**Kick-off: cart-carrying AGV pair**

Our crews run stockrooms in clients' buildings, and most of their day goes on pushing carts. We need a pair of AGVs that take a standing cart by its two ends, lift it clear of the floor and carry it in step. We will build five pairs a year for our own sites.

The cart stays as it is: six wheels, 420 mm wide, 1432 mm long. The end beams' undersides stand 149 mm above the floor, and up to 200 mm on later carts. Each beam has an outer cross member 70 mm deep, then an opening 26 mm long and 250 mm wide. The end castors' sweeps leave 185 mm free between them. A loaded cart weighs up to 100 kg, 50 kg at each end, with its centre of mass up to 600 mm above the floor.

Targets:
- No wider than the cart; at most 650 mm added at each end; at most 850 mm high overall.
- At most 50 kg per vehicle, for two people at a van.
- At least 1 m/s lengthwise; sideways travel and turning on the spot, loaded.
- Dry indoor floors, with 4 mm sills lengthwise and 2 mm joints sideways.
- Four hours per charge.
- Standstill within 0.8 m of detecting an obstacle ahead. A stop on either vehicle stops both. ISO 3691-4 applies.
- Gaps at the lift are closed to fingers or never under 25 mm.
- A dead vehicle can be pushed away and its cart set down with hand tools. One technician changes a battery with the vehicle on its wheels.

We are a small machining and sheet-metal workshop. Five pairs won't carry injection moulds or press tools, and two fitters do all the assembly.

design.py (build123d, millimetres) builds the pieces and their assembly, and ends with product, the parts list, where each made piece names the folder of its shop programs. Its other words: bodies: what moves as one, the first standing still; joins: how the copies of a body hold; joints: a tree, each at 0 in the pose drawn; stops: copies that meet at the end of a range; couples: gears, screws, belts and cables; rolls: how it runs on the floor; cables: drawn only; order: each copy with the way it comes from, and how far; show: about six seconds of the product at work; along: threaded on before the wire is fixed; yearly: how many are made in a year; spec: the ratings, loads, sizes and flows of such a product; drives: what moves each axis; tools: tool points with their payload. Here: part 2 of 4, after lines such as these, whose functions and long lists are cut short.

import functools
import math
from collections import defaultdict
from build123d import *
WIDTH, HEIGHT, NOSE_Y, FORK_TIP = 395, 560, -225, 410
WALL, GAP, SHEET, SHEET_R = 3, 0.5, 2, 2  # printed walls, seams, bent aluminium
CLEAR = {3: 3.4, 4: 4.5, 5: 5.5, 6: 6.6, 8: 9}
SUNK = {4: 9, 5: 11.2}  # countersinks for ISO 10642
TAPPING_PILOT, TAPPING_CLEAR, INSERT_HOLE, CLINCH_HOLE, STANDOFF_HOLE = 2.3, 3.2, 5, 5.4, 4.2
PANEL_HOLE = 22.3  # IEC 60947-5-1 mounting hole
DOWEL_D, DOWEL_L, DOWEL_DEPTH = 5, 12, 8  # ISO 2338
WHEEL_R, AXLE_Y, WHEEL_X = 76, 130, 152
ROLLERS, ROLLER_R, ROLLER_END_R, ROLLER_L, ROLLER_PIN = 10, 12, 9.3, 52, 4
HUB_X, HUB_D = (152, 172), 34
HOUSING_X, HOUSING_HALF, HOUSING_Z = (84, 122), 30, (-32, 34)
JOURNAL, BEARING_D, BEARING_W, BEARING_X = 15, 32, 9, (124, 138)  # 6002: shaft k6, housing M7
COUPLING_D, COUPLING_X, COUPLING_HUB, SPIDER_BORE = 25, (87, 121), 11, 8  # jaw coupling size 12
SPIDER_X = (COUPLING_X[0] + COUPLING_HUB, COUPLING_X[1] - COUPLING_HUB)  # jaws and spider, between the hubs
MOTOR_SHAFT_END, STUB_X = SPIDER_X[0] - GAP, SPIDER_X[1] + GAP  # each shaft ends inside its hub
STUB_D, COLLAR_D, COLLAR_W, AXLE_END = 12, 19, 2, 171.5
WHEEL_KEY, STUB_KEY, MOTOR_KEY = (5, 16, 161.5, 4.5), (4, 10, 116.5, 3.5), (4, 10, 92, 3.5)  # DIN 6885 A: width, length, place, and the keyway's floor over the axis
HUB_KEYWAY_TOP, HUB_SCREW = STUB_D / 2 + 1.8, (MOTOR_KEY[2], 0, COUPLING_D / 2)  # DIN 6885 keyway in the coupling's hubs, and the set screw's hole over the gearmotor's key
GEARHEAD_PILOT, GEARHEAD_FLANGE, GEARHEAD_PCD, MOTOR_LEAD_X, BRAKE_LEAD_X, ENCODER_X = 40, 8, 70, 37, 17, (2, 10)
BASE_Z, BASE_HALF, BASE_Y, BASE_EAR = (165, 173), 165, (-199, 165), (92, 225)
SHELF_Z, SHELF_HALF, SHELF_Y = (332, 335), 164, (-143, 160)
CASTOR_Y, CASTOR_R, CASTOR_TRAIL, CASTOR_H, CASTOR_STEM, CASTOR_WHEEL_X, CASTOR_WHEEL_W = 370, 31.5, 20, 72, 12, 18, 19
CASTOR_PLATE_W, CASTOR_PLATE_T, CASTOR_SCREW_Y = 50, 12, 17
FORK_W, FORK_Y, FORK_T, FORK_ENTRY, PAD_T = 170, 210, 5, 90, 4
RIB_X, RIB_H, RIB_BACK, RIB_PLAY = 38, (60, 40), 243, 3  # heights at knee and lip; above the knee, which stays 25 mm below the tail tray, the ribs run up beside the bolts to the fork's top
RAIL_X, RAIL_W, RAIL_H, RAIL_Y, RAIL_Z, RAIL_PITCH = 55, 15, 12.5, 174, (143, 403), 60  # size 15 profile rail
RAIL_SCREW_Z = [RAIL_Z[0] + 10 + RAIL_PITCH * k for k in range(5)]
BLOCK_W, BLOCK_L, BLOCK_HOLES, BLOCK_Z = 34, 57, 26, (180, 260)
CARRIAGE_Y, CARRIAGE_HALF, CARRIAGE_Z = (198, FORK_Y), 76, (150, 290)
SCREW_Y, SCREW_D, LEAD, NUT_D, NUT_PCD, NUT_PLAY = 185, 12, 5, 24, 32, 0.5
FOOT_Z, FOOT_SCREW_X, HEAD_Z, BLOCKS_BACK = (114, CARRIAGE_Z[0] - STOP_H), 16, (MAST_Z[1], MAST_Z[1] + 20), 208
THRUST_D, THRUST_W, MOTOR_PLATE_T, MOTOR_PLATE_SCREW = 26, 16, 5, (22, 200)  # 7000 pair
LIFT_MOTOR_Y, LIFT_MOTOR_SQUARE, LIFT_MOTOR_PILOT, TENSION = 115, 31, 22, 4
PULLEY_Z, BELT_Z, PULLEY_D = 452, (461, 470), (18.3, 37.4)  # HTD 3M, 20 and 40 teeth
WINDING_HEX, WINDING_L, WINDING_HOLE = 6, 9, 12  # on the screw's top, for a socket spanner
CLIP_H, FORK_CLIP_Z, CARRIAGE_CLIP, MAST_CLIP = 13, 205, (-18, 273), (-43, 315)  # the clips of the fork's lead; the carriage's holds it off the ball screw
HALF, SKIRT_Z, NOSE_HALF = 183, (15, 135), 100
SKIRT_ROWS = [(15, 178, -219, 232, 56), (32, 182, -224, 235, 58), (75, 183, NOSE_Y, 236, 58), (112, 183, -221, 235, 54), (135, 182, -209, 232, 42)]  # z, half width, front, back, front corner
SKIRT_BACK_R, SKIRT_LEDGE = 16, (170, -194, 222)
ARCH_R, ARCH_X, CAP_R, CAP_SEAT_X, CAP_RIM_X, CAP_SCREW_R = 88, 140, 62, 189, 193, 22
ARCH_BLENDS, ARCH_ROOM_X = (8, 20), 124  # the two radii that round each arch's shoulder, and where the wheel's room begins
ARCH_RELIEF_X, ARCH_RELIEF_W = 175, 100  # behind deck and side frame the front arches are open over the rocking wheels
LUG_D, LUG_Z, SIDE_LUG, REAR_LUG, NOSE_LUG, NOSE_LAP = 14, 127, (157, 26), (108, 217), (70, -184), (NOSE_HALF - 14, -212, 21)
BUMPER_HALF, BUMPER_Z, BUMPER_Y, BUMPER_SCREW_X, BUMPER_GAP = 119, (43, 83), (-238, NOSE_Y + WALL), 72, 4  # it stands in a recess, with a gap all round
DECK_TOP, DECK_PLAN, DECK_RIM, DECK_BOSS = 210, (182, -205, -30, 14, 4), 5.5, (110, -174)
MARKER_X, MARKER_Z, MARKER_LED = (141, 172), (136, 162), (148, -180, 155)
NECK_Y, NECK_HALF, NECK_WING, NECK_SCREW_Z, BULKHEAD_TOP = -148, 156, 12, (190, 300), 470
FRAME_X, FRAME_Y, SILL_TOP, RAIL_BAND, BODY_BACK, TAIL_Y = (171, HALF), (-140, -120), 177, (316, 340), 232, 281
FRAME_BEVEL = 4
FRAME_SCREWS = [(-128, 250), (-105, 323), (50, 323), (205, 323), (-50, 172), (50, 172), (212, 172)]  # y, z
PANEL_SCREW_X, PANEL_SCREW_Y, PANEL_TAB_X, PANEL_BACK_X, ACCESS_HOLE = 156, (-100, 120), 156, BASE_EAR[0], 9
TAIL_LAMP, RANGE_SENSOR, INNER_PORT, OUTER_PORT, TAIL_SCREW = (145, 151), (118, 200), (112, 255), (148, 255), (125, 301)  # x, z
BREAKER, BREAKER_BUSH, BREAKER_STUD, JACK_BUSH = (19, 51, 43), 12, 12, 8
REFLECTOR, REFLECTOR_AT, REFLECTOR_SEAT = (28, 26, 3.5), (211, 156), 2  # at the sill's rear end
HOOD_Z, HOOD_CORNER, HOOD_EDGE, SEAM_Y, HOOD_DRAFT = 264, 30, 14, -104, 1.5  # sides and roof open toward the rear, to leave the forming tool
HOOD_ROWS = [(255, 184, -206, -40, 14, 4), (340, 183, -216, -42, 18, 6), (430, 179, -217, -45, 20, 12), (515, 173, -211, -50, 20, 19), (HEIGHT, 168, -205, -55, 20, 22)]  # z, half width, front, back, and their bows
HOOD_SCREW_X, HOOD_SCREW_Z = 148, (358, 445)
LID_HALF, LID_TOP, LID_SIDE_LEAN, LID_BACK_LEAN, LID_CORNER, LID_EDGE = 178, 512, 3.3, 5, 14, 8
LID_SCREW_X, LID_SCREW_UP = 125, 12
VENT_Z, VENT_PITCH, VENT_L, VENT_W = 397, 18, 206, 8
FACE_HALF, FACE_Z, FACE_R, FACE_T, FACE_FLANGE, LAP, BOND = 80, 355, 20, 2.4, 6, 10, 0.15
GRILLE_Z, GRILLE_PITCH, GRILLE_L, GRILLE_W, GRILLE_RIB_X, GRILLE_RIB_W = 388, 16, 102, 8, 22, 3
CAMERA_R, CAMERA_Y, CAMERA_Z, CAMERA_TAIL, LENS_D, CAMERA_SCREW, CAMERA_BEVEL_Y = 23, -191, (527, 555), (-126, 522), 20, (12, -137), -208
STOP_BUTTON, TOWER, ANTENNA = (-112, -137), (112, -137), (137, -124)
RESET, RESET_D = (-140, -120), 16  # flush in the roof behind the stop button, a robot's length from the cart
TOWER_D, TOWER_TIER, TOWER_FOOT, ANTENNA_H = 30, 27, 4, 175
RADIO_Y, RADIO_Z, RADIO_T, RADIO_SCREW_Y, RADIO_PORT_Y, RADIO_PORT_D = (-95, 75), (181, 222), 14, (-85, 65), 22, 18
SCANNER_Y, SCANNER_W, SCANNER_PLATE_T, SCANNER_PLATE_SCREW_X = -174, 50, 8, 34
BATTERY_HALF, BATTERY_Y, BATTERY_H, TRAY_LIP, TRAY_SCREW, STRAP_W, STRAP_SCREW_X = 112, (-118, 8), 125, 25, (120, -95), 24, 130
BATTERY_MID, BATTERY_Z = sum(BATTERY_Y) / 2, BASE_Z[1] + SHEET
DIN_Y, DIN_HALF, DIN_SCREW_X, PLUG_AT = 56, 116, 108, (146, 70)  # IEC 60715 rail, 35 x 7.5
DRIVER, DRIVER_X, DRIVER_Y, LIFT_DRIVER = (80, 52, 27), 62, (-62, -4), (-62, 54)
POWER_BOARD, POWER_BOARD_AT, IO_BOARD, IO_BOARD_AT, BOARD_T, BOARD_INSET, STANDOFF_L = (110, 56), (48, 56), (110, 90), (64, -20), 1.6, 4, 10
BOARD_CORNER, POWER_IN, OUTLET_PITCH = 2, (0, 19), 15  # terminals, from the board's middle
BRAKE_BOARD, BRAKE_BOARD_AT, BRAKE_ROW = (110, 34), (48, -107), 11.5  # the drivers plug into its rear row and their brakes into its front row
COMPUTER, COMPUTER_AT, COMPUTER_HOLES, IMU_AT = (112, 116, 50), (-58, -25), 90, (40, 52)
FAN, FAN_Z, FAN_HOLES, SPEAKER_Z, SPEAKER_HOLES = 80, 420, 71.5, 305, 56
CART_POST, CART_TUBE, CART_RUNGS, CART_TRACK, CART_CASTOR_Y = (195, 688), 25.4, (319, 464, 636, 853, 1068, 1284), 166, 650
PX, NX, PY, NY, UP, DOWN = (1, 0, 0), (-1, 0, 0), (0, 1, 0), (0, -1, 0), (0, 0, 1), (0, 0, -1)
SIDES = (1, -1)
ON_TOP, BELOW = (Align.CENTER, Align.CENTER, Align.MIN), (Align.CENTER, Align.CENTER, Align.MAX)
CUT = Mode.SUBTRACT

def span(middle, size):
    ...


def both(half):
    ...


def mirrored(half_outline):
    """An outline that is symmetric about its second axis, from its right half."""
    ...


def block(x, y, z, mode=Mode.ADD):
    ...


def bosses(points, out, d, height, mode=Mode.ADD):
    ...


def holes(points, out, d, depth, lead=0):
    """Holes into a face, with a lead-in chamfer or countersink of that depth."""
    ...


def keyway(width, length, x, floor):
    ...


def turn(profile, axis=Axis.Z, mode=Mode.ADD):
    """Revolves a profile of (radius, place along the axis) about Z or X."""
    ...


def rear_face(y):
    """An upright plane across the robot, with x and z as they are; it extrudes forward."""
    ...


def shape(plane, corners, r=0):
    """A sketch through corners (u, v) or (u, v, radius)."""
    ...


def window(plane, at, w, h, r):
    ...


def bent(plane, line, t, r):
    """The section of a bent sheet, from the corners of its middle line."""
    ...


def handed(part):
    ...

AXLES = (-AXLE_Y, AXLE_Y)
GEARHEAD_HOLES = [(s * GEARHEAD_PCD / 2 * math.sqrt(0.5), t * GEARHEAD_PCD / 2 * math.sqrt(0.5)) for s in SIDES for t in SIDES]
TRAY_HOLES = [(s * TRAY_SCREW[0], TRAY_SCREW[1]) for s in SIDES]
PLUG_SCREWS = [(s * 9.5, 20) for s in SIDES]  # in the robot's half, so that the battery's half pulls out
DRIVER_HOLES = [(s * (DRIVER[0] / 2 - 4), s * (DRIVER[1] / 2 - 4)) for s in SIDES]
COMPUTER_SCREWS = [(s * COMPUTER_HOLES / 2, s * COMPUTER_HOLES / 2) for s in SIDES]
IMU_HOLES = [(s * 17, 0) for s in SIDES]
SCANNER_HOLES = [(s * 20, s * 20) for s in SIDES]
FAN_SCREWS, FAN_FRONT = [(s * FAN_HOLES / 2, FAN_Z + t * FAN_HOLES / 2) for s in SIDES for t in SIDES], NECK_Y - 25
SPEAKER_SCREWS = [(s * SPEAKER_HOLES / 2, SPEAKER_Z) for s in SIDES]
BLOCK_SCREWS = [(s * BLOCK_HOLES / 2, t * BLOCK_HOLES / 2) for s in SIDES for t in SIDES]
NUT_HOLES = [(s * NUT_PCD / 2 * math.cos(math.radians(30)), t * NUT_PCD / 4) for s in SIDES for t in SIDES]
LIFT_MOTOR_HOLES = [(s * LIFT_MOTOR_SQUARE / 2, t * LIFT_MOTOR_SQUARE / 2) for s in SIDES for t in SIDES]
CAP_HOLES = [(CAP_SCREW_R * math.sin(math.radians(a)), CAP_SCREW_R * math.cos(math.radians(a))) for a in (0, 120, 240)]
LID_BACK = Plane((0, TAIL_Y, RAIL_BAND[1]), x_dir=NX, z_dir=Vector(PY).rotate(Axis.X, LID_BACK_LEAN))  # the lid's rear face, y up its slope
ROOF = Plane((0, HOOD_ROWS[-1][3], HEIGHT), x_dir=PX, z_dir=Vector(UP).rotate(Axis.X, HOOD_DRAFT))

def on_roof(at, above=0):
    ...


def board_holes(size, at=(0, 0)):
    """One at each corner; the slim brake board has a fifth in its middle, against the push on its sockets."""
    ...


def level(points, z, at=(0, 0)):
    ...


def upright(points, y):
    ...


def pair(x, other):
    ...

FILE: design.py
def make_battery_tray():
    """Its screws stand on two ears, clear of the battery's flat base."""
    y0, y1 = BATTERY_Y[0] - SHEET_R - SHEET / 2, BATTERY_Y[1] + SHEET_R + SHEET / 2
    z = BASE_Z[1] + SHEET / 2
    with BuildPart() as part:
        extrude(bent(Plane.YZ, [(y0, z + TRAY_LIP), (y0, z), (y1, z), (y1, z + TRAY_LIP)], SHEET, SHEET_R), BATTERY_HALF - 4, both=True)
        extrude(window(Plane.XY.offset(BATTERY_Z), (0, TRAY_SCREW[1]), 2 * TRAY_SCREW[0] + 16, 24, 6), -SHEET)
        extrude(window(Plane.XY.offset(BATTERY_Z), (0, BATTERY_MID), 130, 76, 10), -SHEET, mode=CUT)
        holes(level(TRAY_HOLES, BATTERY_Z), UP, CLEAR[4], SHEET)
    return part.part


STRAP_GAP, STRAP_PAD_T, STRAP_PAD_X = 3.5, 5, 94


def make_battery_strap():
    """Draws the battery down through two foam pads, close to its legs."""
    x, foot, top = BATTERY_HALF + 1.5 + SHEET / 2, BASE_Z[1] + SHEET / 2, BATTERY_Z + BATTERY_H + STRAP_GAP + SHEET / 2
    with BuildPart() as part:
        extrude(bent(rear_face(BATTERY_MID), mirrored([(STRAP_SCREW_X + 8, foot), (x, foot), (x, top)]), SHEET, SHEET_R), STRAP_W / 2, both=True)
        holes(level(pair(STRAP_SCREW_X, BATTERY_MID), BATTERY_Z), UP, CLEAR[4], SHEET)
    return part.part


def make_strap_pad():
    """Firm EPDM sponge, drawn free."""
    with BuildPart() as part:
        extrude(window(Plane.XY, (0, 0), 30, STRAP_W - 2, 3), STRAP_PAD_T)
    return part.part


def make_scanner_plate():
    t = SCANNER_PLATE_T
    with BuildPart() as part:
        extrude(window(Plane.XY, (0, 0), 2 * SCANNER_PLATE_SCREW_X + 16, SCANNER_W, 4), t)
        holes(level(pair(SCANNER_PLATE_SCREW_X, 0), 0), DOWN, CLEAR[4], t)
        holes(level(SCANNER_HOLES, 0), DOWN, CLEAR[3], t)
        holes(level(SCANNER_HOLES, 0), DOWN, 6.5, 4)
    return part.part


def board(size):
    with BuildPart() as part:
        extrude(window(Plane.XY, (0, 0), *size, BOARD_CORNER), BOARD_T)
        holes(level(board_holes(size), BOARD_T), UP, 3.2, BOARD_T)
    return part.part


def make_power_board():
    """Fuses the drive supply out to the five drivers and the brake chopper."""
    return board(POWER_BOARD)


def make_brake_board():
    """Gives each driver its logic supply and the safety relay's brake rail, and takes its brake output on to its brake."""
    return board(BRAKE_BOARD)


def make_io_board():
    """Reads the lift's and the docking sensors."""
    return board(IO_BOARD)


# ---------------------------------------------------------------- skin


def bowed_plan(z, half, front, back, bow, back_bow, inset=0, draft=0):
    front, back = front + inset, back - inset
    fore, aft = (half - inset + (y - SEAM_Y) * math.tan(math.radians(draft)) for y in (front + bow, back - back_bow))
    with BuildSketch(Plane.XY.offset(z)) as sketch:
        with BuildLine():
            ThreePointArc((-fore, front + bow), (0, front), (fore, front + bow))
            Line((fore, front + bow), (aft, back - back_bow))
            ThreePointArc((aft, back - back_bow), (0, back), (-aft, back - back_bow))
            Line((-aft, back - back_bow), (-fore, front + bow))
        make_face()
        fillet(sketch.vertices(), HOOD_CORNER - inset)
    return sketch.sketch


@functools.cache
def hood_body(inset=0):
    sections = [bowed_plan(z, *row, inset, HOOD_DRAFT) for z, *row in HOOD_ROWS]
    with BuildPart() as part:
        loft(sections)
        split(bisect_by=ROOF.offset(-inset), keep=Keep.BOTTOM)
        fillet(part.faces().sort_by(Axis.Z)[-1].edges(), HOOD_EDGE - inset)
    return part.part


@functools.cache
def lid_body(inset=0, front=SEAM_Y - 40, foot=RAIL_BAND[1] - 10):
    """The lid's whole form, which runs on past its front and lower edges."""
    def section(z):
        rise = z - RAIL_BAND[1]
        half = LID_HALF - inset - rise * math.tan(math.radians(LID_SIDE_LEAN))
        lean = rise * math.tan(math.radians(LID_BACK_LEAN))
        return shape(Plane.XY.offset(z), mirrored([(half, front + lean), (half, TAIL_Y - inset - lean)]), LID_CORNER - inset)

    sections = [section(foot), section(LID_TOP - inset)]
    with BuildPart() as part:
        loft(sections, ruled=True)
        fillet(part.faces().sort_by(Axis.Z)[-1].edges(), LID_EDGE - inset)
    return part.part


@functools.cache
def skirt_body(inset=0):
    sections = [shape(Plane.XY.offset(z), mirrored([(half - inset, front + inset, r - inset), (half - inset, back - inset, SKIRT_BACK_R - inset)])) for z, half, front, back, r in SKIRT_ROWS]
    with BuildPart() as part:
        loft(sections)
    return part.part


@functools.cache
def skirt_shell():
    """The grey base in one: a wall with a ledge along its top, and the bumper's recess in front."""
    def round_bumper(y, gap):
        return window(rear_face(y), (0, sum(BUMPER_Z) / 2), 2 * (BUMPER_HALF + gap), BUMPER_Z[1] - BUMPER_Z[0] + 2 * gap, gap + 2)

    half, front, back = SKIRT_LEDGE
    with BuildPart() as room:
        add(skirt_body(WALL))
        block(both(WIDTH), both(WIDTH), (SKIRT_Z[1] - WALL, HEIGHT), CUT)
    with BuildPart() as part:
        add(skirt_body())
        add(room.part, mode=CUT)
        extrude(shape(Plane.XY.offset(SKIRT_Z[1] + 1), mirrored([(half, front, 30), (half, back, 6)])), -WALL - 2, mode=CUT)
        extrude(round_bumper(BUMPER_Y[1] + WALL, BUMPER_GAP + WALL), WALL + 1)
        extrude(round_bumper(BUMPER_Y[1], BUMPER_GAP), 2 * WALL, mode=CUT)
    return part.part


def arch(profile, y):
    """Revolves corners (x, radius) or (x, radius, blend) about an axle."""
    with BuildPart() as part:
        revolve(shape(Plane.XZ, profile), Axis.X)
    return Pos(0, y, WHEEL_R) * part.part


def lug(x, y, wall_x, wall_y):
    """A post up to the base plate, on a web from the wall."""
    way = Vector(wall_x - x, wall_y - y)
    with Locations(Pos((x + wall_x) / 2, (y + wall_y) / 2, LUG_Z) * Rot(0, 0, math.degrees(math.atan2(way.Y, way.X)))):
        Box(way.length, LUG_D - 2, SKIRT_Z[1] - LUG_Z - 1, align=ON_TOP)
    bosses([(x, y, LUG_Z)], UP, LUG_D, BASE_Z[0] - LUG_Z)
    holes([(x, y, LUG_Z)], DOWN, CLEAR[4], BASE_Z[0] - LUG_Z)


@functools.cache
def skirt(end):
    """The front (-1) or rear (1) skirt of the +x side. The side is parted between the wheels to go on the printer"""
    y = end * AXLE_Y
    inner_x = (NOSE_HALF if end < 0 else BASE_EAR[0]) + GAP
    shoulder, crown = ARCH_BLENDS
    outside = arch([(ARCH_X, 0), (ARCH_X, ARCH_R), (HALF - 2.4, ARCH_R, shoulder), (HALF + 4, ARCH_R - 7, crown), (CAP_RIM_X, CAP_R + 3), (CAP_RIM_X, 0)], y)
    room = arch([(ARCH_ROOM_X, 0), (ARCH_ROOM_X, ARCH_R - WALL), (HALF - 4, ARCH_R - WALL, shoulder - WALL), (HALF + 1.5, ARCH_R - 9, crown / 2), (CAP_SEAT_X - WALL, CAP_R + 5), (CAP_SEAT_X - WALL, 0)], y)
    with BuildPart() as bulge:
        add(outside)
        block((0, HALF - 16), both(WIDTH), (0, SKIRT_Z[1] - WALL - 1), CUT) if end > 0 else add(skirt_body(WALL / 2), mode=CUT)
    with BuildPart() as part:
        add(skirt_shell())
        block((inner_x, WIDTH), (end * GAP / 2, end * WIDTH), (0, HEIGHT), Mode.INTERSECT)
        add(bulge.part)
        add(room, mode=CUT)
        block(both(WIDTH), both(WIDTH), (-SKIRT_Z[0], SKIRT_Z[0]), CUT)
        holes([(CAP_RIM_X, y, WHEEL_R)], PX, 2 * CAP_R + GAP, CAP_RIM_X - CAP_SEAT_X)
        block((CAP_SEAT_X, WIDTH), span(y, 44), (0, WHEEL_R), CUT)
        holes([(CAP_SEAT_X, y + u, WHEEL_R + v) for u, v in CAP_HOLES], PX, TAPPING_CLEAR, WALL)
        lug(SIDE_LUG[0], end * SIDE_LUG[1], HALF - 2, end * SIDE_LUG[1])
        if end > 0:
            lug(*REAR_LUG, REAR_LUG[0], BODY_BACK - 1)
        else:
            block((ARCH_ROOM_X, ARCH_RELIEF_X), span(y, ARCH_RELIEF_W), (SKIRT_Z[1], HEIGHT), CUT)
            x, lap_y, z = NOSE_LAP
            extrude(shape(Plane.XY.offset(z), [(x - 6, lap_y - 4, 2), (NOSE_HALF + 1, lap_y - 4), (NOSE_HALF + 3, lap_y - 7), (NOSE_HALF + 8, lap_y - 7), (NOSE_HALF + 8, lap_y + 6), (x - 6, lap_y + 6, 2)]), -4)
            holes([(x, lap_y, z)], UP, TAPPING_CLEAR, 4)
    return part.part


def make_front_skirt_left():
    return skirt(-1)


def make_front_skirt_right():
    return handed(skirt(-1))


def make_rear_skirt_left():
    return skirt(1)


def make_rear_skirt_right():
    return handed(skirt(1))


def make_wheel_cap():
    crown = WIDTH / 2
    with BuildPart() as part:
        with BuildSketch(Plane.XZ):
            with BuildLine():
                Polyline((crown, 0), (CAP_SEAT_X, 0), (CAP_SEAT_X, CAP_R), (CAP_RIM_X - 1, CAP_R))
                TangentArc((crown, 0), (CAP_RIM_X - 1, CAP_R), tangent=(0, 1))
            make_face()
        revolve(axis=Axis.X)
        holes([(CAP_SEAT_X, u, v) for u, v in CAP_HOLES], NX, TAPPING_PILOT, 6.6)
    return part.part


def make_nose():
    x, y, z = NOSE_LAP
    mid = sum(BUMPER_Z) / 2
    with BuildPart() as part:
        add(skirt_shell())
        block(both(NOSE_HALF), (-WIDTH, 0), (0, HEIGHT), Mode.INTERSECT)
        for s in SIDES:
            lug(s * NOSE_LUG[0], NOSE_LUG[1], s * NOSE_LUG[0], -209.5)
            block(span(s * x, 12), (y - 8.5, y + 5), (z, z + 14))
        holes(level(pair(x, y), z), DOWN, TAPPING_PILOT, 10)
        holes(upright(pair(BUMPER_SCREW_X, mid), BUMPER_Y[1]), NY, CLEAR[4], WALL)
        holes([(50, BUMPER_Y[1], mid)], NY, 7, WALL)  # the bumper's lead
    return part.part


def deck_prism(inset, z0, z1):
    with BuildPart() as part:
        extrude(bowed_plan(z0, *DECK_PLAN, inset), z1 - z0)
    return part.part


def arch_clearance():
    """What the wheel arches take out of the covers above them."""
    for s in SIDES:
        bosses([(s * (ARCH_X - GAP), y, WHEEL_R) for y in AXLES], (s, 0, 0), 2 * (ARCH_R + GAP), 60, CUT)


def make_deck_cover():
    z0 = SKIRT_Z[1] + GAP
    x, y = DECK_BOSS
    outside, room, mouth = deck_prism(0, z0, DECK_TOP), deck_prism(WALL, z0, DECK_TOP - 4), deck_prism(DECK_RIM, z0, DECK_TOP)
    with BuildPart() as part:
        add(outside)
        fillet(part.faces().sort_by(Axis.Z)[-1].edges(), 2)
        add(room, mode=CUT)
        add(mouth, mode=CUT)
        block(both(WIDTH), (FRAME_Y[0] - GAP, 0), (0, HEIGHT), CUT)
        arch_clearance()
        for s in SIDES:
            block(span(s * x, 14), (-197.5, y + 7), (BASE_Z[1], BASE_Z[1] + 14))
            extrude(window(rear_face(-165), (s * sum(MARKER_X) / 2, MARKER_Z[0]), MARKER_X[1] - MARKER_X[0], 2 * (MARKER_Z[1] - MARKER_Z[0]), 3), 50, mode=CUT)
        holes(level(pair(x, y), BASE_Z[1]), DOWN, INSERT_HOLE, 10)
    return max(part.solids(), key=lambda solid: solid.volume)


def make_slot_floor():
    """One half of the dark floor of the scanner's slot; the other is the same, turned over."""
    with BuildPart() as part:
        add(deck_prism(WALL + 0.3, -SHEET / 2, SHEET / 2))
        extrude(shape(Plane.XY, [(SCANNER_W / 2 + 1, -WIDTH), (WIDTH, -WIDTH), (WIDTH, FRAME_Y[0] - 1), (NECK_HALF + 8, FRAME_Y[0] - 1), (NECK_HALF + 1, NECK_Y - GAP), (SCANNER_W / 2 + 1, NECK_Y - GAP)]), SHEET, both=True, mode=Mode.INTERSECT)
    return part.part


def make_marker_lens_left():
    outside, room = deck_prism(-1.5, *MARKER_Z), deck_prism(WALL + 2, *MARKER_Z)
    x, y, z = MARKER_LED
    with BuildPart() as part:
        add(outside)
        add(room, mode=CUT)
        extrude(window(rear_face(-165), (sum(MARKER_X) / 2, sum(MARKER_Z) / 2), MARKER_X[1] - MARKER_X[0] - 0.3, MARKER_Z[1] - MARKER_Z[0] - 0.3, 3), 50, mode=Mode.INTERSECT)
        bosses([(x, y, z)], NY, 10, 12)
        arch_clearance()
        holes([(x, y, z)], PY, 5.1, 9)
    return part.part


def make_marker_lens_right():
    return handed(make_marker_lens_left())


def reflector_seat():
    return window(Plane.YZ.offset(FRAME_X[1]), REFLECTOR_AT, REFLECTOR[0] + 0.3, REFLECTOR[1] + 0.3, 3.5)


def make_rear_marker():
    length, height, t = REFLECTOR
    with BuildPart() as part:
        extrude(window(Plane.XY, (0, 0), height, length, 3.5), t)
        chamfer(part.faces().sort_by(Axis.Z)[-1].edges(), 0.8)
    return part.part


def make_side_frame_left():
    """Sill, pillar and top rail round the dark side panel."""
    (x0, x1), (y0, y1), (rail, top), foot = FRAME_X, FRAME_Y, RAIL_BAND, SKIRT_Z[1] + GAP
    with BuildPart() as part:
        extrude(shape(Plane.YZ.offset(x0), [(y0, foot), (BODY_BACK, foot), (BODY_BACK, SILL_TOP, 8), (y1, SILL_TOP, 10), (y1, rail, 10), (TAIL_Y - 6, rail, 8), (TAIL_Y - 6, top), (y0, top, 14)]), x1 - x0)
        arch_clearance()
        face = part.faces().sort_by(Axis.X)[-1]
        chamfer([e for e in face.edges() if y1 - 1 < e.center().Y and SILL_TOP - 9 < e.center().Z < top - 1 or e.center().Y > BODY_BACK - 1 and foot + 1 < e.center().Z < top - 1], FRAME_BEVEL)
        extrude(reflector_seat(), -REFLECTOR_SEAT, mode=CUT)
        holes([(x0, y, z) for y, z in FRAME_SCREWS], NX, TAPPING_PILOT, 8.5)
    return part.part


def make_side_frame_right():
    return handed(make_side_frame_left())


def side_panel(radio, port):
    x, bend = FRAME_X[0] - SHEET / 2, SHEET + SHEET_R
    top, foot, back = SHELF_Z[1] + SHEET / 2, BASE_Z[0] - SHEET / 2, BODY_BACK - SHEET / 2
    y0, y1, z0, z1 = FRAME_Y[0] + 6.5, BODY_BACK - bend, BASE_Z[0] + SHEET_R, SHELF_Z[1] - SHEET_R
    with BuildPart() as part:
        block(span(x, SHEET), (y0, y1), (z0, z1))
        extrude(bent(rear_face(y1 - 4), [(x, z1 - 5), (x, top), (PANEL_SCREW_X - 7, top)], SHEET, SHEET_R), y1 - 4 - y0 - 12)
        extrude(bent(rear_face(14), [(x, z0 + 5), (x, foot), (PANEL_TAB_X - 9, foot)], SHEET, SHEET_R), 28)
        extrude(bent(Plane.XY.offset(z0), [(x, y1 - 5), (x, back), (PANEL_BACK_X, back)], SHEET, SHEET_R), RAIL_BAND[0] - 1 - z0)
        block((PANEL_BACK_X, FRAME_X[0] - bend - 3), span(back, SHEET), (SKIRT_Z[1] + 1, z0))
        holes([(FRAME_X[0], y, z) for y, z in FRAME_SCREWS], PX, TAPPING_CLEAR, SHEET)
        holes([(PANEL_SCREW_X, y, top + SHEET / 2) for y in PANEL_SCREW_Y], UP, CLEAR[4], SHEET)
        holes([(PANEL_TAB_X, 0, top + SHEET / 2)], UP, ACCESS_HOLE, SHEET)  # the tab's screw is driven from above, so the panel comes off with the robot on its wheels
        holes([(PANEL_TAB_X, 0, BASE_Z[0])], UP, CLINCH_HOLE, SHEET)
        for at, d in ((TAIL_LAMP, 16.2), (RANGE_SENSOR, 18.3), (INNER_PORT, port), (OUTER_PORT, PANEL_HOLE), (TAIL_SCREW, CLINCH_HOLE)):
            holes(upright([at], BODY_BACK), PY, d, SHEET)
        if radio:
            holes([(FRAME_X[0], y, sum(RADIO_Z) / 2) for y in RADIO_SCREW_Y], PX, TAPPING_CLEAR, SHEET)
            holes([(FRAME_X[0], RADIO_PORT_Y, sum(RADIO_Z) / 2)], PX, RADIO_PORT_D, SHEET)
    return part.part


def make_side_panel_left():
    return side_panel(True, JACK_BUSH + 0.2)


def make_side_panel_right():
    return handed(side_panel(False, BREAKER_BUSH + 0.3))

def make_radio_case():
    """Stands outside the metal panel, so that the link to the other robot is not screened."""
    x, y, z = FRAME_X[0], sum(RADIO_Y) / 2, sum(RADIO_Z) / 2
    length, height = RADIO_Y[1] - RADIO_Y[0], RADIO_Z[1] - RADIO_Z[0]
    with BuildPart() as part:
        extrude(window(Plane.YZ.offset(x), (y, z), length, height, 4), RADIO_T)
        chamfer(part.faces().sort_by(Axis.X)[-1].edges(), 1.5)
        extrude(window(Plane.YZ.offset(x), (y, z), length - 36, height - 6, 3), RADIO_T - WALL, mode=CUT)
        holes([(x, at, z) for at in RADIO_SCREW_Y], NX, TAPPING_PILOT, 9)
        holes([(x + RADIO_T / 2, RADIO_Y[0], z + s * 9) for s in SIDES], NY, 5, 19)  # sight holes for the link lamps
    return part.part


def make_tail_tray():
    """Closes the lid's overhang from below and takes the lid's screws."""
    z = RAIL_BAND[0] + SHEET / 2
    high = LID_BACK.from_local_coords((0, LID_SCREW_UP + 10, -WALL - SHEET / 2))
    corner = high.Y + (high.Z - z) * math.tan(math.radians(LID_BACK_LEAN))
    y = BODY_BACK + SHEET / 2
    with BuildPart() as part:
        extrude(bent(Plane.YZ, [(y + SHEET + 1, z), (corner, z), (high.Y, high.Z)], SHEET, SHEET_R), LID_HALF - 17, both=True)
        block(both(FRAME_X[0] - GAP), (y + SHEET + 1, corner - 8), span(z, SHEET))
        for s in SIDES:
            extrude(bent(Plane.YZ.offset(s * TAIL_SCREW[0]), [(y + 10, z), (y, z), (y, TAIL_SCREW[1] - 9)], SHEET, SHEET_R), 20, both=True)
        extrude(window(Plane.XY.offset(z), (0, BODY_BACK), FORK_W + 30, 2 * (RIB_BACK + RIB_PLAY - BODY_BACK), RIB_PLAY), SHEET, both=True, mode=CUT)  # a finger's thickness clear of the fork's upright
        holes(upright(pair(*TAIL_SCREW), BODY_BACK + SHEET), PY, CLEAR[4], SHEET)
        holes([LID_BACK.from_local_coords((s * LID_SCREW_X, LID_SCREW_UP, -WALL)) for s in SIDES], LID_BACK.z_dir, CLINCH_HOLE, SHEET)
    return part.part


@functools.cache
def lid_form(inset=0):
    """The lid together with the shoulder that it rises to behind the hood."""
    box, shoulder = lid_body(inset), hood_body(inset)
    with BuildPart() as part:
        add(box)
        add(shoulder)
    return part.part


def make_lid():
    outside, room = lid_form(), lid_form(WALL)
    with BuildPart() as part:
        add(outside)
        add(room, mode=CUT)
        block(both(WIDTH), (SEAM_Y + GAP, WIDTH), (RAIL_BAND[1] + GAP, HEIGHT + 1), Mode.INTERSECT)
        for k in range(5):
            extrude(window(rear_face(TAIL_Y), (0, VENT_Z + k * VENT_PITCH), VENT_L, VENT_W, VENT_W), 30, mode=CUT)
        holes([LID_BACK.from_local_coords((s * LID_SCREW_X, LID_SCREW_UP, 1)) for s in SIDES], LID_BACK.z_dir, CLEAR[4] + 0.5, WALL + 2)
    return part.part


def face_outline(grow):
    """The grey front panel seen from the front; it runs on over the top."""
    return window(rear_face(SEAM_Y + LAP), (0, FACE_Z + 150), 2 * (FACE_HALF + grow), 300 + 2 * grow, FACE_R + grow)


def frame_notch():
    y, z = FRAME_Y[0] - GAP, RAIL_BAND[1] + GAP
    return shape(Plane.YZ, [(y, HOOD_Z - 12), (SEAM_Y + 12, HOOD_Z - 12), (SEAM_Y + 12, z), (y, z, 14 + GAP)])


HOOD_TOP_HOLES = [(STOP_BUTTON, PANEL_HOLE), (TOWER, PANEL_HOLE), (RESET, RESET_D + 0.2), (ANTENNA, 6.5)]  # the last for an SMA bulkhead


def make_hood():
    """Formed from the front; the seam to the lid lies where the cover is widest"""
    outside, room = hood_body(), hood_body(WALL)
    with BuildPart() as part:
        add(outside)
        add(room, mode=CUT)
        block(both(WIDTH), (-WIDTH, SEAM_Y), (HOOD_Z, HEIGHT + 1), Mode.INTERSECT)
        extrude(frame_notch(), WIDTH, both=True, mode=CUT)
        extrude(face_outline(GAP), 200, mode=CUT)
        for at, d in HOOD_TOP_HOLES:
            holes([on_roof(at, 1)], UP, d, WALL + 2)
    return part.part


def make_slot_ceiling():
    room = hood_body(WALL + BOND)
    with BuildPart() as part:
        extrude(section(room, Plane.XY.offset(HOOD_Z), mode=Mode.PRIVATE).face(), SHEET, dir=UP)
        block(both(WIDTH), (NECK_Y - 1, WIDTH), (0, HEIGHT), CUT)
    return part.part


def make_hood_bracket_left():
    """Bonded into the hood's side."""
    wall, room = hood_body(WALL + BOND), hood_body(WALL + BOND + FACE_T)
    heights = (HOOD_SCREW_Z[0] - 10, HOOD_SCREW_Z[1] + 10)
    with BuildPart() as part:
        block((HOOD_SCREW_X, WIDTH), (NECK_Y - 14, SEAM_Y + LAP), heights)
        add(room, mode=CUT)
        block((HOOD_SCREW_X - 8, WIDTH), (NECK_Y - 14, NECK_Y - 10), heights)
        for z in HOOD_SCREW_Z:
            block((HOOD_SCREW_X - 8, WIDTH), (NECK_Y - 14, NECK_Y), span(z, 20))
        add(wall, mode=Mode.INTERSECT)
        holes([(HOOD_SCREW_X, NECK_Y, z) for z in HOOD_SCREW_Z], PY, INSERT_HOLE, 10)
    return part.part


def make_hood_bracket_right():
    return handed(make_hood_bracket_left())


def camera_mouth(y, r):
    return window(rear_face(y), (0, CAMERA_Z[0] + 30), 2 * r, 60 + 2 * r, r)


def camera_pocket(grow):
    r = CAMERA_R + grow
    with BuildPart() as part:
        extrude(camera_mouth(CAMERA_Y + r, r), 50 + r)
        block(both(r), (CAMERA_Y, CAMERA_TAIL[0] + grow), (CAMERA_TAIL[1] - (grow - GAP), HEIGHT + 20))
    return part.part


def make_front_panel():
    """Bonded into the hood by a flange behind its edge; the camera stands in its bevelled cup."""
    outside, behind, skin, wall, flange = (hood_body(inset) for inset in (0, FACE_T / 2, FACE_T, WALL + BOND, WALL + BOND + 2))
    cup, pocket = camera_pocket(GAP + WALL), camera_pocket(GAP)
    bevel = [camera_mouth(CAMERA_BEVEL_Y - out, CAMERA_R + GAP + out) for out in (-2, 7)]
    with BuildPart() as hollow:
        extrude(face_outline(-WALL), 200)
        block(both(WIDTH), (SEAM_Y - WALL, 0), (0, HEIGHT), CUT)
        add(skin, mode=Mode.INTERSECT)
        add(flange)
        add(cup, mode=CUT)
    with BuildPart() as rim:
        extrude(face_outline(FACE_FLANGE), 200)
        add(wall, mode=Mode.INTERSECT)
    with BuildPart() as ribs:  # behind the grille's bars
        front = HOOD_ROWS[2][2] + FACE_T
        for s in SIDES:
            block(span(s * GRILLE_RIB_X, GRILLE_RIB_W), (front - 3, front + 6), span(GRILLE_Z + 2 * GRILLE_PITCH, 5 * GRILLE_PITCH + GRILLE_W))
        add(behind, mode=Mode.INTERSECT)
    with BuildPart() as part:
        extrude(face_outline(0), 200)
        block(both(WIDTH), (SEAM_Y, 0), (0, HEIGHT + 200), CUT)
        add(outside, mode=Mode.INTERSECT)
        add(rim.part)
        add(hollow.part, mode=CUT)
        add(pocket, mode=CUT)
        loft(bevel, mode=CUT)
        for k in range(5):
            extrude(window(rear_face(-190), (0, GRILLE_Z + k * GRILLE_PITCH), GRILLE_L, GRILLE_W, 3), 40, mode=CUT)
        add(ribs.part)
        holes(level(pair(*CAMERA_SCREW), CAMERA_TAIL[1]), UP, TAPPING_CLEAR, WALL)
        holes([(0, -153, CAMERA_TAIL[1])], UP, 12, WALL)  # the camera's lead
    return part.part


def make_camera_housing():
    (low, high), (back, floor) = CAMERA_Z, CAMERA_TAIL
    front = CAMERA_Y - CAMERA_R
    with BuildPart() as part:
        with BuildSketch(rear_face(CAMERA_Y)):
            with Locations((0, (low + high) / 2)):
                SlotCenterToCenter(high - low, 2 * CAMERA_R, rotation=90)
            split(bisect_by=Plane.YZ)
        revolve(axis=Axis((0, CAMERA_Y, 0), UP))
        block(both(CAMERA_R - 1), (CAMERA_Y, back), (floor, HEIGHT - 3.5))
        holes([(0, front, high - 4)], NY, LENS_D + 0.2, 30)
        holes([(0, front, low)], NY, 5.1, 10)
        holes([(0, front, low)], NY, 4, 34)
        block(both(5), (front + 30, -147), (floor, high - 1), CUT)  # way for the leads
        holes(level(pair(*CAMERA_SCREW), floor), DOWN, TAPPING_PILOT, 9)
    return part.part


STOP_COLLAR_H = 8


def make_stop_collar():
    with BuildPart() as part:
        turn([(PANEL_HOLE / 2, 0), (20, 0), (20, 1), (17, STOP_COLLAR_H), (PANEL_HOLE / 2, STOP_COLLAR_H)])
    return part.part


# ---------------------------------------------------------------- standard parts

CAP_HEAD = {3: (5.5, 3, 2.5), 4: (7, 4, 3), 5: (8.5, 5, 4), 6: (10, 6, 5), 8: (13, 8, 6)}  # head, its height, key
BUTTON_HEAD = {3: (5.7, 1.65, 2), 4: (7.6, 2.2, 2.5), 5: (9.5, 2.75, 3), 6: (10.5, 3.3, 4), 8: (14, 4.4, 5)}


def hexagon(across, z0, z1, mode=Mode.ADD):
    with BuildSketch(Plane.XY.offset(z0)) as sketch:
        RegularPolygon(across / 2, 6, major_radius=False)
    extrude(sketch.sketch, z1 - z0, mode=mode)


def make_cap_screw(m, length):
    d, h, key = CAP_HEAD[m]
    with BuildPart() as part:
        turn([(0, -length), (m / 2, -length), (m / 2, 0), (d / 2, 0), (d / 2, h), (0, h)])
        hexagon(key, h * 0.45, h, CUT)
    return part.part


def make_button_screw(m, length):
    d, h, key = BUTTON_HEAD[m]
    with BuildPart() as part:
        turn([(0, -length), (m / 2, -length), (m / 2, 0), (d / 2, 0), (d / 2, h * 0.2), (d * 0.4, h * 0.65), (key * 0.65, h), (0, h)])
        hexagon(key, h * 0.4, h, CUT)
    return part.part


def make_sunk_screw(m, length):
    with BuildPart() as part:
        turn([(0, -length), (m / 2, -length), (m / 2, (m - SUNK[m]) / 2), (SUNK[m] / 2, 0), (0, 0)])
        hexagon(BUTTON_HEAD[m][2], -2, 0, CUT)
    return part.part


def make_set_screw(m, length):
    with BuildPart() as part:
        Cylinder(m / 2, length, align=BELOW)
        hexagon(m / 2, -2, 0, CUT)
    return part.part


def make_tapping_screw(d, length):
    with BuildPart() as part:
        turn([(0, -length), (0.3, -length), (d / 2, 0.8 * d - length), (d / 2, 0), (0.95 * d, 0), (0.95 * d, 1.4), (0.62 * d, 2.4), (0, 2.4)])
    return part.part


def make_nut(m, across, height):
    with BuildPart() as part:
        hexagon(across, 0, height)
        bosses([(0, 0, 0)], UP, m, height, CUT)
    return part.part


def make_lock_nut(m, across, flats, collar_d, height):
    """A round collar, with a hexagon between the two heights of flats."""
    with BuildPart() as part:
        hexagon(across, *flats)
        bosses([(0, 0, 0)], UP, collar_d, height)
        bosses([(0, 0, 0)], UP, m, height, CUT)
    return part.part


def make_grommet(w, h, r, t):
    """Edge strip of 1 mm walls, laid round a window in a plate from z = -t to 0."""
    with BuildPart() as part:
        extrude(window(Plane.XY.offset(-t), (0, 0), w, h, r), t)
        for z in (-t - 1, 0):
            extrude(window(Plane.XY.offset(z), (0, 0), w + 4, h + 4, r + 2), 1)
        extrude(window(Plane.XY.offset(-t - 1), (0, 0), w - 2, h - 2, r - 1), t + 2, mode=CUT)
    return part.part


def make_lead_clip():
    """Sticks on a face at y = 0 and holds an upright lead off it."""
    with BuildPart() as part:
        extrude(window(rear_face(2), (0, 0), 19, 19, 2), 2)
        block(both(2), (2, CLIP_H), both(3))
        bosses([(0, CLIP_H, -3)], UP, 6, 6)
        bosses([(0, CLIP_H, -3)], UP, 3.2, 6, CUT)
    return part.part


def make_ring(d, bore, z0, z1):
    with BuildPart() as part:
        turn([(bore / 2, z0), (d / 2, z0), (d / 2, z1), (bore / 2, z1)])
    return part.part


def make_stepped(bore, *steps):
    """A round part from (diameter, from, to) steps."""
    with BuildPart() as part:
        turn([(bore / 2, steps[0][1]), *[(d / 2, z) for d, *ends in steps for z in ends], (bore / 2, steps[-1][2])])
    return part.part


def make_clip(d, bore, thickness, mouth):
    with BuildPart() as part:
        turn([(bore / 2, 0), (d / 2, 0), (d / 2, thickness), (bore / 2, thickness)])
        block((0, d), both(mouth / 2), (0, thickness), CUT)
    return part.part


def make_key(width, length, x, floor):
    with BuildPart() as part:
        extrude(keyway(width, length - 0.1, x, floor), width)
    return part.part


def make_dowel():
    r = DOWEL_D / 2
    with BuildPart() as part:
        turn([(0, 0), (r - 0.5, 0), (r, 0.5), (r, DOWEL_L - 0.5), (r - 0.5, DOWEL_L), (0, DOWEL_L)])
    return part.part


def make_slot_nut():
    """Lies in the post's slot behind its lips; z stands out of the post's face."""
    with BuildPart() as part:
        extrude(shape(rear_face(7), mirrored([(2.5, -5.8), (5.2, -3.1), (5.2, -1.8), (2.9, -1.8), (2.9, -0.6)])), 14)
        holes([(0, 0, 0)], UP, 5, 6)
    return part.part




def make_wheel_gearmotor():
    face = HOUSING_X[0]
    with BuildPart() as part:
        turn([(0, 24), (30, 24), (30, 50), (28, 50), (28, face), (GEARHEAD_PILOT / 2 - 0.02, face), (GEARHEAD_PILOT / 2 - 0.02, face + 2.5), (0, face + 2.5)], Axis.X)
        extrude(window(Plane.YZ.offset(face), (0, 0), 60, 60, 4), -GEARHEAD_FLANGE)
        block(span(MOTOR_LEAD_X, 14), (25, 36), both(7))
        holes([(face, y, z) for y, z in GEARHEAD_HOLES], PX, CLEAR[4], GEARHEAD_FLANGE)
        holes([(face + 2.5, 0, 0)], PX, STUB_D + 0.06, 20)
    return part.part


def make_wheel_brake():
    with BuildPart() as part:
        bosses([(ENCODER_X[1], 0, 0)], PX, 50, 24 - ENCODER_X[1])
    return part.part


def make_wheel_encoder():
    with BuildPart() as part:
        bosses([(ENCODER_X[0], 0, 0)], PX, 38, ENCODER_X[1] - ENCODER_X[0])
        block(ENCODER_X, (0, 24), both(6))
    return part.part


def make_wheel_motor_shaft():
    with BuildPart() as part:
        bosses([(MOTOR_SHAFT_END, 0, 0)], NX, STUB_D, MOTOR_SHAFT_END - HOUSING_X[0] + 17)
        extrude(keyway(*MOTOR_KEY), MOTOR_KEY[0])
    return part.part


def hub_keyway(ends, width):
    block(ends, both(width / 2 + 0.01), (0, HUB_KEYWAY_TOP), CUT)


def make_coupling():
    """The axle's hub is keyed and pressed on."""
    x1, (s0, s1) = COUPLING_X[1], SPIDER_X
    r, bore, eye = COUPLING_D / 2, STUB_D / 2 - 0.01, SPIDER_BORE / 2
    with BuildPart() as part:
        turn([(eye, s0), (r - 1, s0), (r - 1, s1), (r, s1), (r, x1), (bore, x1), (bore, s1), (eye, s1)], Axis.X)
        hub_keyway((s1, x1), STUB_KEY[0])
    return part.part


def make_coupling_hub():
    """The gearmotor's hub slides on by hand, which spares the gearhead's bearings, and a set screw on the key holds it."""
    x0, s0 = COUPLING_X[0], SPIDER_X[0]
    r, bore = COUPLING_D / 2, STUB_D / 2 + 0.01
    with BuildPart() as part:
        turn([(bore, x0), (r, x0), (r, s0), (bore, s0)], Axis.X)
        hub_keyway((x0, s0), MOTOR_KEY[0])
        holes([HUB_SCREW], UP, 4, r)
    return part.part


def roller_places(hand):
    return [Rot(360 * k / ROLLERS, 0, 0) * Pos(WHEEL_X, 0, ROLLER_R - WHEEL_R) * Rot(0, 0, 45 * hand) for k in range(ROLLERS)]


def make_mecanum_hub(hand):
    x0, x1 = HUB_X
    inner = 2 * WHEEL_X - x1
    with BuildPart() as arm:
        for s in SIDES:
            block(span(s * (ROLLER_L / 2 + 1.2), 2), both(6), (-5, 22))
        bosses([(-ROLLER_L / 2 - 1, 0, 0)], PX, ROLLER_PIN, ROLLER_L + 2)
    with BuildPart() as part:
        turn([(JOURNAL / 2 + 0.01, x0), (HUB_D / 2, x0), (HUB_D / 2, x1 - 5), (28, x1 - 5), (28, inner), (50, inner), (50, inner + 3), (31, inner + 3), (31, x1 - 3), (50, x1 - 3), (50, x1), (JOURNAL / 2 + 0.01, x1)], Axis.X)
        block(HUB_X, both(WHEEL_KEY[0] / 2 + 0.01), (0, JOURNAL / 2 + 2.3), CUT)
        with Locations(*roller_places(hand)):
            add(arm.part)
    return part.part


def make_roller():
    h, pin = ROLLER_L / 2, ROLLER_PIN / 2 + 0.03
    with BuildPart() as part:
        with BuildSketch(Plane.XZ):
            with BuildLine():
                Polyline((-h, ROLLER_END_R), (-h, pin), (h, pin), (h, ROLLER_END_R))
                ThreePointArc((h, ROLLER_END_R), (0, ROLLER_R), (-h, ROLLER_END_R))
            make_face()
        revolve(axis=Axis.X)
    return part.part


def rail_section(play):
    w, y = RAIL_W / 2 + play, RAIL_Y
    return mirrored([(w, y - play), (w, y + 6 + play), (w - 1.5, y + 7 + play), (w - 1.5, y + 9 - play), (w, y + 10 - play), (w, y + RAIL_H + play)])


RAIL_SCREW_Y = RAIL_Y + 7.2


def make_rail():
    with BuildPart() as part:
        extrude(shape(Plane.XY.offset(RAIL_Z[0]), rail_section(0)), RAIL_Z[1] - RAIL_Z[0])
        holes([(0, RAIL_Y + RAIL_H, z) for z in RAIL_SCREW_Z], PY, CLEAR[4], RAIL_H)
        bosses([(0, RAIL_SCREW_Y, z) for z in RAIL_SCREW_Z], PY, 7.5, RAIL_H, CUT)
    return part.part


def make_rail_block():
    with BuildPart() as part:
        block(both(BLOCK_W / 2), (RAIL_Y + 4.5, CARRIAGE_Y[0]), both(20))
        block(both(BLOCK_W / 2 - 0.5), (RAIL_Y + 4.5, CARRIAGE_Y[0] - 1), both(BLOCK_L / 2))
        extrude(shape(Plane.XY, rail_section(0.03)), BLOCK_L, both=True, mode=CUT)
        holes(upright(BLOCK_SCREWS, CARRIAGE_Y[0]), PY, 4, 7)
    return part.part


SHAFT_TOP, PULLEY_BORE, PULLEY_FLAT, PULLEY_SCREW_Z = BELT_Z[1] + 1, 8, 3.5, PULLEY_Z + 4


def make_ball_screw():
    """With no power, a spanner on its hexagon winds the fork down against the motor's brake."""
    seat, foot = HEAD_Z[1] - THRUST_W, FOOT_Z[1]
    with BuildPart() as part:
        add(make_stepped(0, (8, foot - 7, foot + 1), (10, foot + 1, foot + 4), (SCREW_D, foot + 4, seat - 5), (14, seat - 5, seat), (10, seat, PULLEY_Z - 2), (PULLEY_BORE, PULLEY_Z - 2, SHAFT_TOP)))
        block((PULLEY_FLAT, 9), both(9), (PULLEY_Z, SHAFT_TOP), CUT)
        hexagon(WINDING_HEX, SHAFT_TOP, SHAFT_TOP + WINDING_L)
    return part.part


def make_ball_nut():
    with BuildPart() as part:
        add(make_stepped(SCREW_D + 0.1, (NUT_D, -30, 0), (40, 0, 10)))
        block(both(30), both(15), both(40), Mode.INTERSECT)
        holes(level(NUT_HOLES, 10), UP, CLEAR[4], 10)
    return part.part


LIFT_MOTOR_LEAD_Z, LIFT_BRAKE_Z, LIFT_ENCODER_Z = -95, -120, -142


def make_lift_gearmotor():
    with BuildPart() as part:
        add(make_stepped(0, (32, -150, -134), (40, -134, -106), (42, -106, 0), (LIFT_MOTOR_PILOT, 0, 2)))
        extrude(window(Plane.XY.offset(-106), (0, 0), 42, 42, 5), 62)
        extrude(window(Plane.XY, (0, 0), 42, 42, 4), -10)
        block((-27, 0), both(6), span(LIFT_MOTOR_LEAD_Z, 12))
        holes(level(LIFT_MOTOR_HOLES, 0), UP, 4, 9)
        holes([(0, 0, 2)], UP, PULLEY_BORE + 0.06, 20)
    return part.part


def make_lift_motor_shaft():
    with BuildPart() as part:
        bosses([(0, 0, -17.5)], UP, PULLEY_BORE, SHAFT_TOP - HEAD_Z[1] + 17.5)
        block((PULLEY_FLAT, 9), both(9), (PULLEY_Z - HEAD_Z[1], 60), CUT)
    return part.part


def make_pulley(d):
    z0, z1 = BELT_Z
    with BuildPart() as part:
        add(make_stepped(PULLEY_BORE + 0.02, (18, PULLEY_Z, z0 - 1.2), (d + 5, z0 - 1.2, z0 - 0.2), (d, z0 - 0.2, z1 + 0.2), (d + 5, z1 + 0.2, z1 + 1)))
        bosses([(0, 0, PULLEY_SCREW_Z)], PX, 4, 10, CUT)
    return part.part


def make_belt():
    def loop(grow):
        r0, r1 = PULLEY_D[0] / 2 + grow, PULLEY_D[1] / 2 + grow
        sin = (r1 - r0) / (SCREW_Y - LIFT_MOTOR_Y)
        cos = math.sqrt(1 - sin * sin)
        a, b = (r0 * cos, LIFT_MOTOR_Y - r0 * sin), (r1 * cos, SCREW_Y - r1 * sin)
        with BuildSketch(Plane.XY.offset(BELT_Z[0])) as sketch:
            with BuildLine():
                Line(a, b)
                ThreePointArc(b, (0, SCREW_Y + r1), (-b[0], b[1]))
                Line((-b[0], b[1]), (-a[0], a[1]))
                ThreePointArc((-a[0], a[1]), (0, LIFT_MOTOR_Y - r0), a)
            make_face()
        return sketch.sketch

    with BuildPart() as part:
        extrude(loop(1.4), BELT_Z[1] - BELT_Z[0])
        extrude(loop(0), BELT_Z[1] - BELT_Z[0], mode=CUT)
    return part.part


def make_castor_stem():
    with BuildPart() as part:
        add(make_stepped(0, (10, CASTOR_H - 24, CASTOR_H), (CASTOR_STEM, CASTOR_H, CASTOR_H + CASTOR_PLATE_T)))
        hexagon(30, CASTOR_H - 5, CASTOR_H)
    return part.part


def make_castor_fork():
    half, race = CASTOR_WHEEL_X - CASTOR_WHEEL_W / 2 - 0.3, 2 * CASTOR_R + 1
    with BuildPart() as part:
        extrude(shape(Plane.YZ, [(-12, race), (-12, CASTOR_R + 8, 8), (CASTOR_TRAIL - 6, CASTOR_R - 12, 8), (CASTOR_TRAIL + 14, CASTOR_R - 12, 8), (CASTOR_TRAIL + 14, CASTOR_R + 12, 8), (12, race)]), half, both=True)
        bosses([(0, 0, race)], UP, 34, CASTOR_H - 5.1 - race)
        holes([(0, 0, CASTOR_H)], UP, 10.06, 24.5)
        for s in SIDES:
            bosses([(0, CASTOR_TRAIL, CASTOR_R)], (s, 0, 0), 8, CASTOR_WHEEL_X + CASTOR_WHEEL_W / 2 + 0.3)
            bosses([(s * (CASTOR_WHEEL_X + CASTOR_WHEEL_W / 2 + 0.3), CASTOR_TRAIL, CASTOR_R)], (s, 0, 0), 13, 2)
    return part.part


def make_castor_wheel():
    h = CASTOR_WHEEL_W / 2
    with BuildPart() as part:
        turn([(4.03, -h), (CASTOR_R - 3, -h), (CASTOR_R, 3 - h), (CASTOR_R, h - 3), (CASTOR_R - 3, h), (4.03, h)], Axis.X)
    return part.part


# ---------------------------------------------------------------- bought electrics


def make_battery():
    with BuildPart() as part:
        extrude(window(Plane.XY.offset(BATTERY_Z), (0, BATTERY_MID), 2 * BATTERY_HALF, BATTERY_Y[1] - BATTERY_Y[0], 6), BATTERY_H)
    return part.part


PLUG = (36, 80, 16)  # Anderson SB50, mated


def make_battery_plug():
    with BuildPart() as part:
        Box(*PLUG, align=ON_TOP)
        for s in SIDES:
            block(both(2), (s * 14, s * PLUG[1]), (PLUG[2] - 4, PLUG[2]), CUT)
        holes(level(PLUG_SCREWS, PLUG[2]), UP, CLEAR[3], PLUG[2])
    return part.part


def make_din_rail():
    with BuildPart() as part:
        extrude(shape(Plane.YZ, mirrored([(13.5, 0), (13.5, 6.5), (17.5, 6.5), (17.5, 7.5), (12.5, 7.5), (12.5, 1)])), DIN_HALF, both=True)
        holes(level(pair(DIN_SCREW_X, 0), 1), UP, CLEAR[4], 1)
    return part.part


DIN_SHOULDER, DIN_ROWS, DIN_PITCH, DIN_ENTRY = 52, (-37, -27, 27, 37), 8, 4
DIN_UNITS = {"Terminal block": (24, 56), "Charge relay": (18, 62), "Contactor": (27, 72), "Safety relay": (45, 112), "Converter": (50, 66)}  # width, height
DIN_ROW = {"block": ("Terminal block", -89), "charge": ("Charge relay", -66), "first": ("Contactor", -41.5), "second": ("Contactor", -12.5), "relay": ("Safety relay", 25.5), "converter": ("Converter", 75)}


def din_columns(width):
    count = width // DIN_PITCH
    return [DIN_PITCH * (k - (count - 1) / 2) for k in range(count)]


def make_din_unit(width, height):
    """Switchgear with push-in terminals, which take their wires from above, on the two shoulders."""
    outline = [(17.5, 7.5), (17.5, 6.5), (16.8, 6.5), (17.8, 4), (42, 4), (42, DIN_SHOULDER), (22, DIN_SHOULDER), (22, height)]
    with BuildPart() as part:
        extrude(shape(Plane.YZ, mirrored(outline)), width / 2, both=True)
        holes([(x, y, DIN_SHOULDER) for x in din_columns(width) for y in DIN_ROWS], UP, 6, DIN_ENTRY)
    return part.part


def make_footed(size, screws):
    """A case on a heat-spreading foot, with a screw hole at each end."""
    width, length, height = size
    with BuildPart() as part:
        extrude(window(Plane.XY, (0, 0), width, length, 4), 2)
        block(both(width / 2), both(length / 2 - 9.5), (2, height))
        holes(level(screws, 2), UP, CLEAR[4], 2)
    return part.part


def make_module(size, screws):
    """A case that is screwed on from below."""
    with BuildPart() as part:
        extrude(window(Plane.XY, (0, 0), *size[:2], 3), size[2])
        holes(level(screws, 0), DOWN, 3, 6)
    return part.part


DRIVER_SOCKET_X, DRIVER_SOCKET_Z = DRIVER[0] / 2 - 2, 15


def make_driver():
    length, width, height = DRIVER
    with BuildPart() as part:
        block(both(length / 2), both(width / 2), (0, 3))
        block(both(length / 2 - 9), both(width / 2), (3, height - 4))
        block(both(DRIVER_SOCKET_X), both(14), span(DRIVER_SOCKET_Z, 12))
        block(both(20), (-18, -6), (3, height))
        block(both(20), (6, 18), (3, height))
        holes(level(DRIVER_HOLES, 3), UP, CLEAR[3], 3)
    return part.part


def make_computer():
    w, d, h = COMPUTER
    with BuildPart() as part:
        extrude(window(Plane.XY, (0, 0), w, d, 6), h)
        for k in range(-4, 5):
            block(span(10 * k, 5), both(d), (h - 8, h), CUT)
        holes(level(COMPUTER_SCREWS, 0), DOWN, 3, 6)
    return part.part


def make_imu():
    with BuildPart() as part:
        extrude(window(Plane.XY, (0, 0), 42, 24, 3), 12)
        holes(level(IMU_HOLES, 0), DOWN, 3, 6)
    return part.part


def make_scanner():
    with BuildPart() as part:
        extrude(window(Plane.XY, (0, 0), SCANNER_W, SCANNER_W, 4), 35)
        turn([(0, 35), (23, 35), (20, 66), (18, 70), (0, 70)])
        holes(level(SCANNER_HOLES, 0), DOWN, 3, 6)
    return part.part


def make_fan():
    with BuildPart() as part:
        extrude(window(rear_face(NECK_Y), (0, FAN_Z), FAN, FAN, 4), NECK_Y - FAN_FRONT)
        holes([(0, NECK_Y, FAN_Z)], PY, FAN - 4, NECK_Y - FAN_FRONT)
        bosses([(0, NECK_Y, FAN_Z)], NY, 34, 22)
        with Locations(*[Pos(0, NECK_Y - 12, FAN_Z) * Rot(0, 360 * k / 7, 0) * Pos(27, 0, 0) * Rot(50, 0, 0) for k in range(7)]):
            Box(23, 22, 1.2)
        holes(upright(FAN_SCREWS, NECK_Y), PY, CLEAR[4], NECK_Y - FAN_FRONT)
    return part.part


def make_fan_guard():
    with BuildPart() as part:
        extrude(window(rear_face(FAN_FRONT), (0, FAN_Z), FAN, FAN, 4), 2)
        for z in range(-32, 33, 8):
            extrude(window(rear_face(FAN_FRONT), (0, FAN_Z + z), round(2 * math.sqrt((FAN / 2 - 2) ** 2 - z * z)), 6, 6), 2, mode=CUT)
        holes(upright(FAN_SCREWS, FAN_FRONT), PY, CLEAR[4], 2)
    return part.part


def make_speaker():
    with BuildPart() as part:
        extrude(window(rear_face(NECK_Y), (0, SPEAKER_Z), SPEAKER_HOLES + 10, 50, 6), 18)
        holes([(0, NECK_Y - 18, SPEAKER_Z)], NY, 16, 6, lead=5)
        holes(upright(SPEAKER_SCREWS, NECK_Y), PY, 3, 7)
    return part.part


def make_bumper():
    mid = sum(BUMPER_Z) / 2
    with BuildPart() as part:
        extrude(window(rear_face(BUMPER_Y[1]), (0, mid), 2 * BUMPER_HALF, BUMPER_Z[1] - BUMPER_Z[0], 2), BUMPER_Y[1] - BUMPER_Y[0])
        chamfer(part.faces().sort_by(Axis.Y)[0].edges(), 1.8)
        holes(upright(pair(BUMPER_SCREW_X, mid), BUMPER_Y[1]), PY, 4, 8)
    return part.part


def make_radio():
    with BuildPart() as part:
        block((FRAME_X[0] + 3, FRAME_X[0] + RADIO_T - WALL), (RADIO_PORT_Y - 70, RADIO_PORT_Y + 15), span(sum(RADIO_Z) / 2, 30))
    return part.part


def make_breaker():
    """Its bush comes through the panel from inside; z = 0 is the panel's outer face."""
    width, height, depth = BREAKER
    with BuildPart() as part:
        block(both(width / 2), both(height / 2), (-SHEET - depth, -SHEET))
        add(make_stepped(0, (BREAKER_BUSH, -SHEET, 9), (5, 9, 24)))
    return part.part


def make_release_switch():
    with BuildPart() as part:
        add(make_stepped(0, (21, -42, -16), (22, -16, 0), (29, 0, 8)))
        block(both(10), both(1.5), (8, 24))
    return part.part


def make_release_socket():
    """For a 5.5 x 2.1 barrel plug."""
    with BuildPart() as part:
        add(make_stepped(0, (6.5, -13, -8), (JACK_BUSH, -8, 0), (10, 0, 2)))
        holes([(0, 0, 2)], UP, 5.6, 11)
        bosses([(0, 0, -9)], UP, 2, 9)
    return part.part


def make_charge_socket():
    """Four female contacts, sunk in their insulator: two for the charge and two pilots."""
    with BuildPart() as part:
        add(make_stepped(0, (21, -42, -16), (22, -16, 0), (29, 0, 5)))
        holes([(0, 0, 5)], UP, 17, 10)
        bosses([(0, 0, -5)], UP, 14, 9)
        holes(level(pair(4, 0) + [(0, -4), (0, 4)], 4), UP, 2.5, 9)
    return part.part


def make_stop_mushroom():
    with BuildPart() as part:
        turn([(0, 3), (8, 3), (8, 5), (15, 5), (15, 14), (13, 16), (0, 17)])
    return part.part


def make_antenna():
    with BuildPart() as part:
        turn([(0, -12), (3, -12), (3, 0), (6.5, 0), (6.5, 45), (5.5, 50), (4.5, ANTENNA_H - 20), (2.5, ANTENNA_H), (0, ANTENNA_H)])
    return part.part


def make_led():
    with BuildPart() as part:
        turn([(0, 0), (2.9, 0), (2.9, 1), (2.5, 1), (2.5, 6.1), (1.8, 7.9), (0, 8.6)])
        block(both(1.5), both(0.25), (-4, 0))
    return part.part


# ---------------------------------------------------------------- the cart, a stockroom's own, and its cartons

CART_WHEELS = [(s * CART_TRACK, y, r, w) for y, r, w in ((-CART_CASTOR_Y, 50, 34), (CART_CASTOR_Y, 50, 34), (0, 65, 40)) for s in SIDES]  # x, y, radius, width
CART_CLEAR = 1  # the forks have just taken its weight
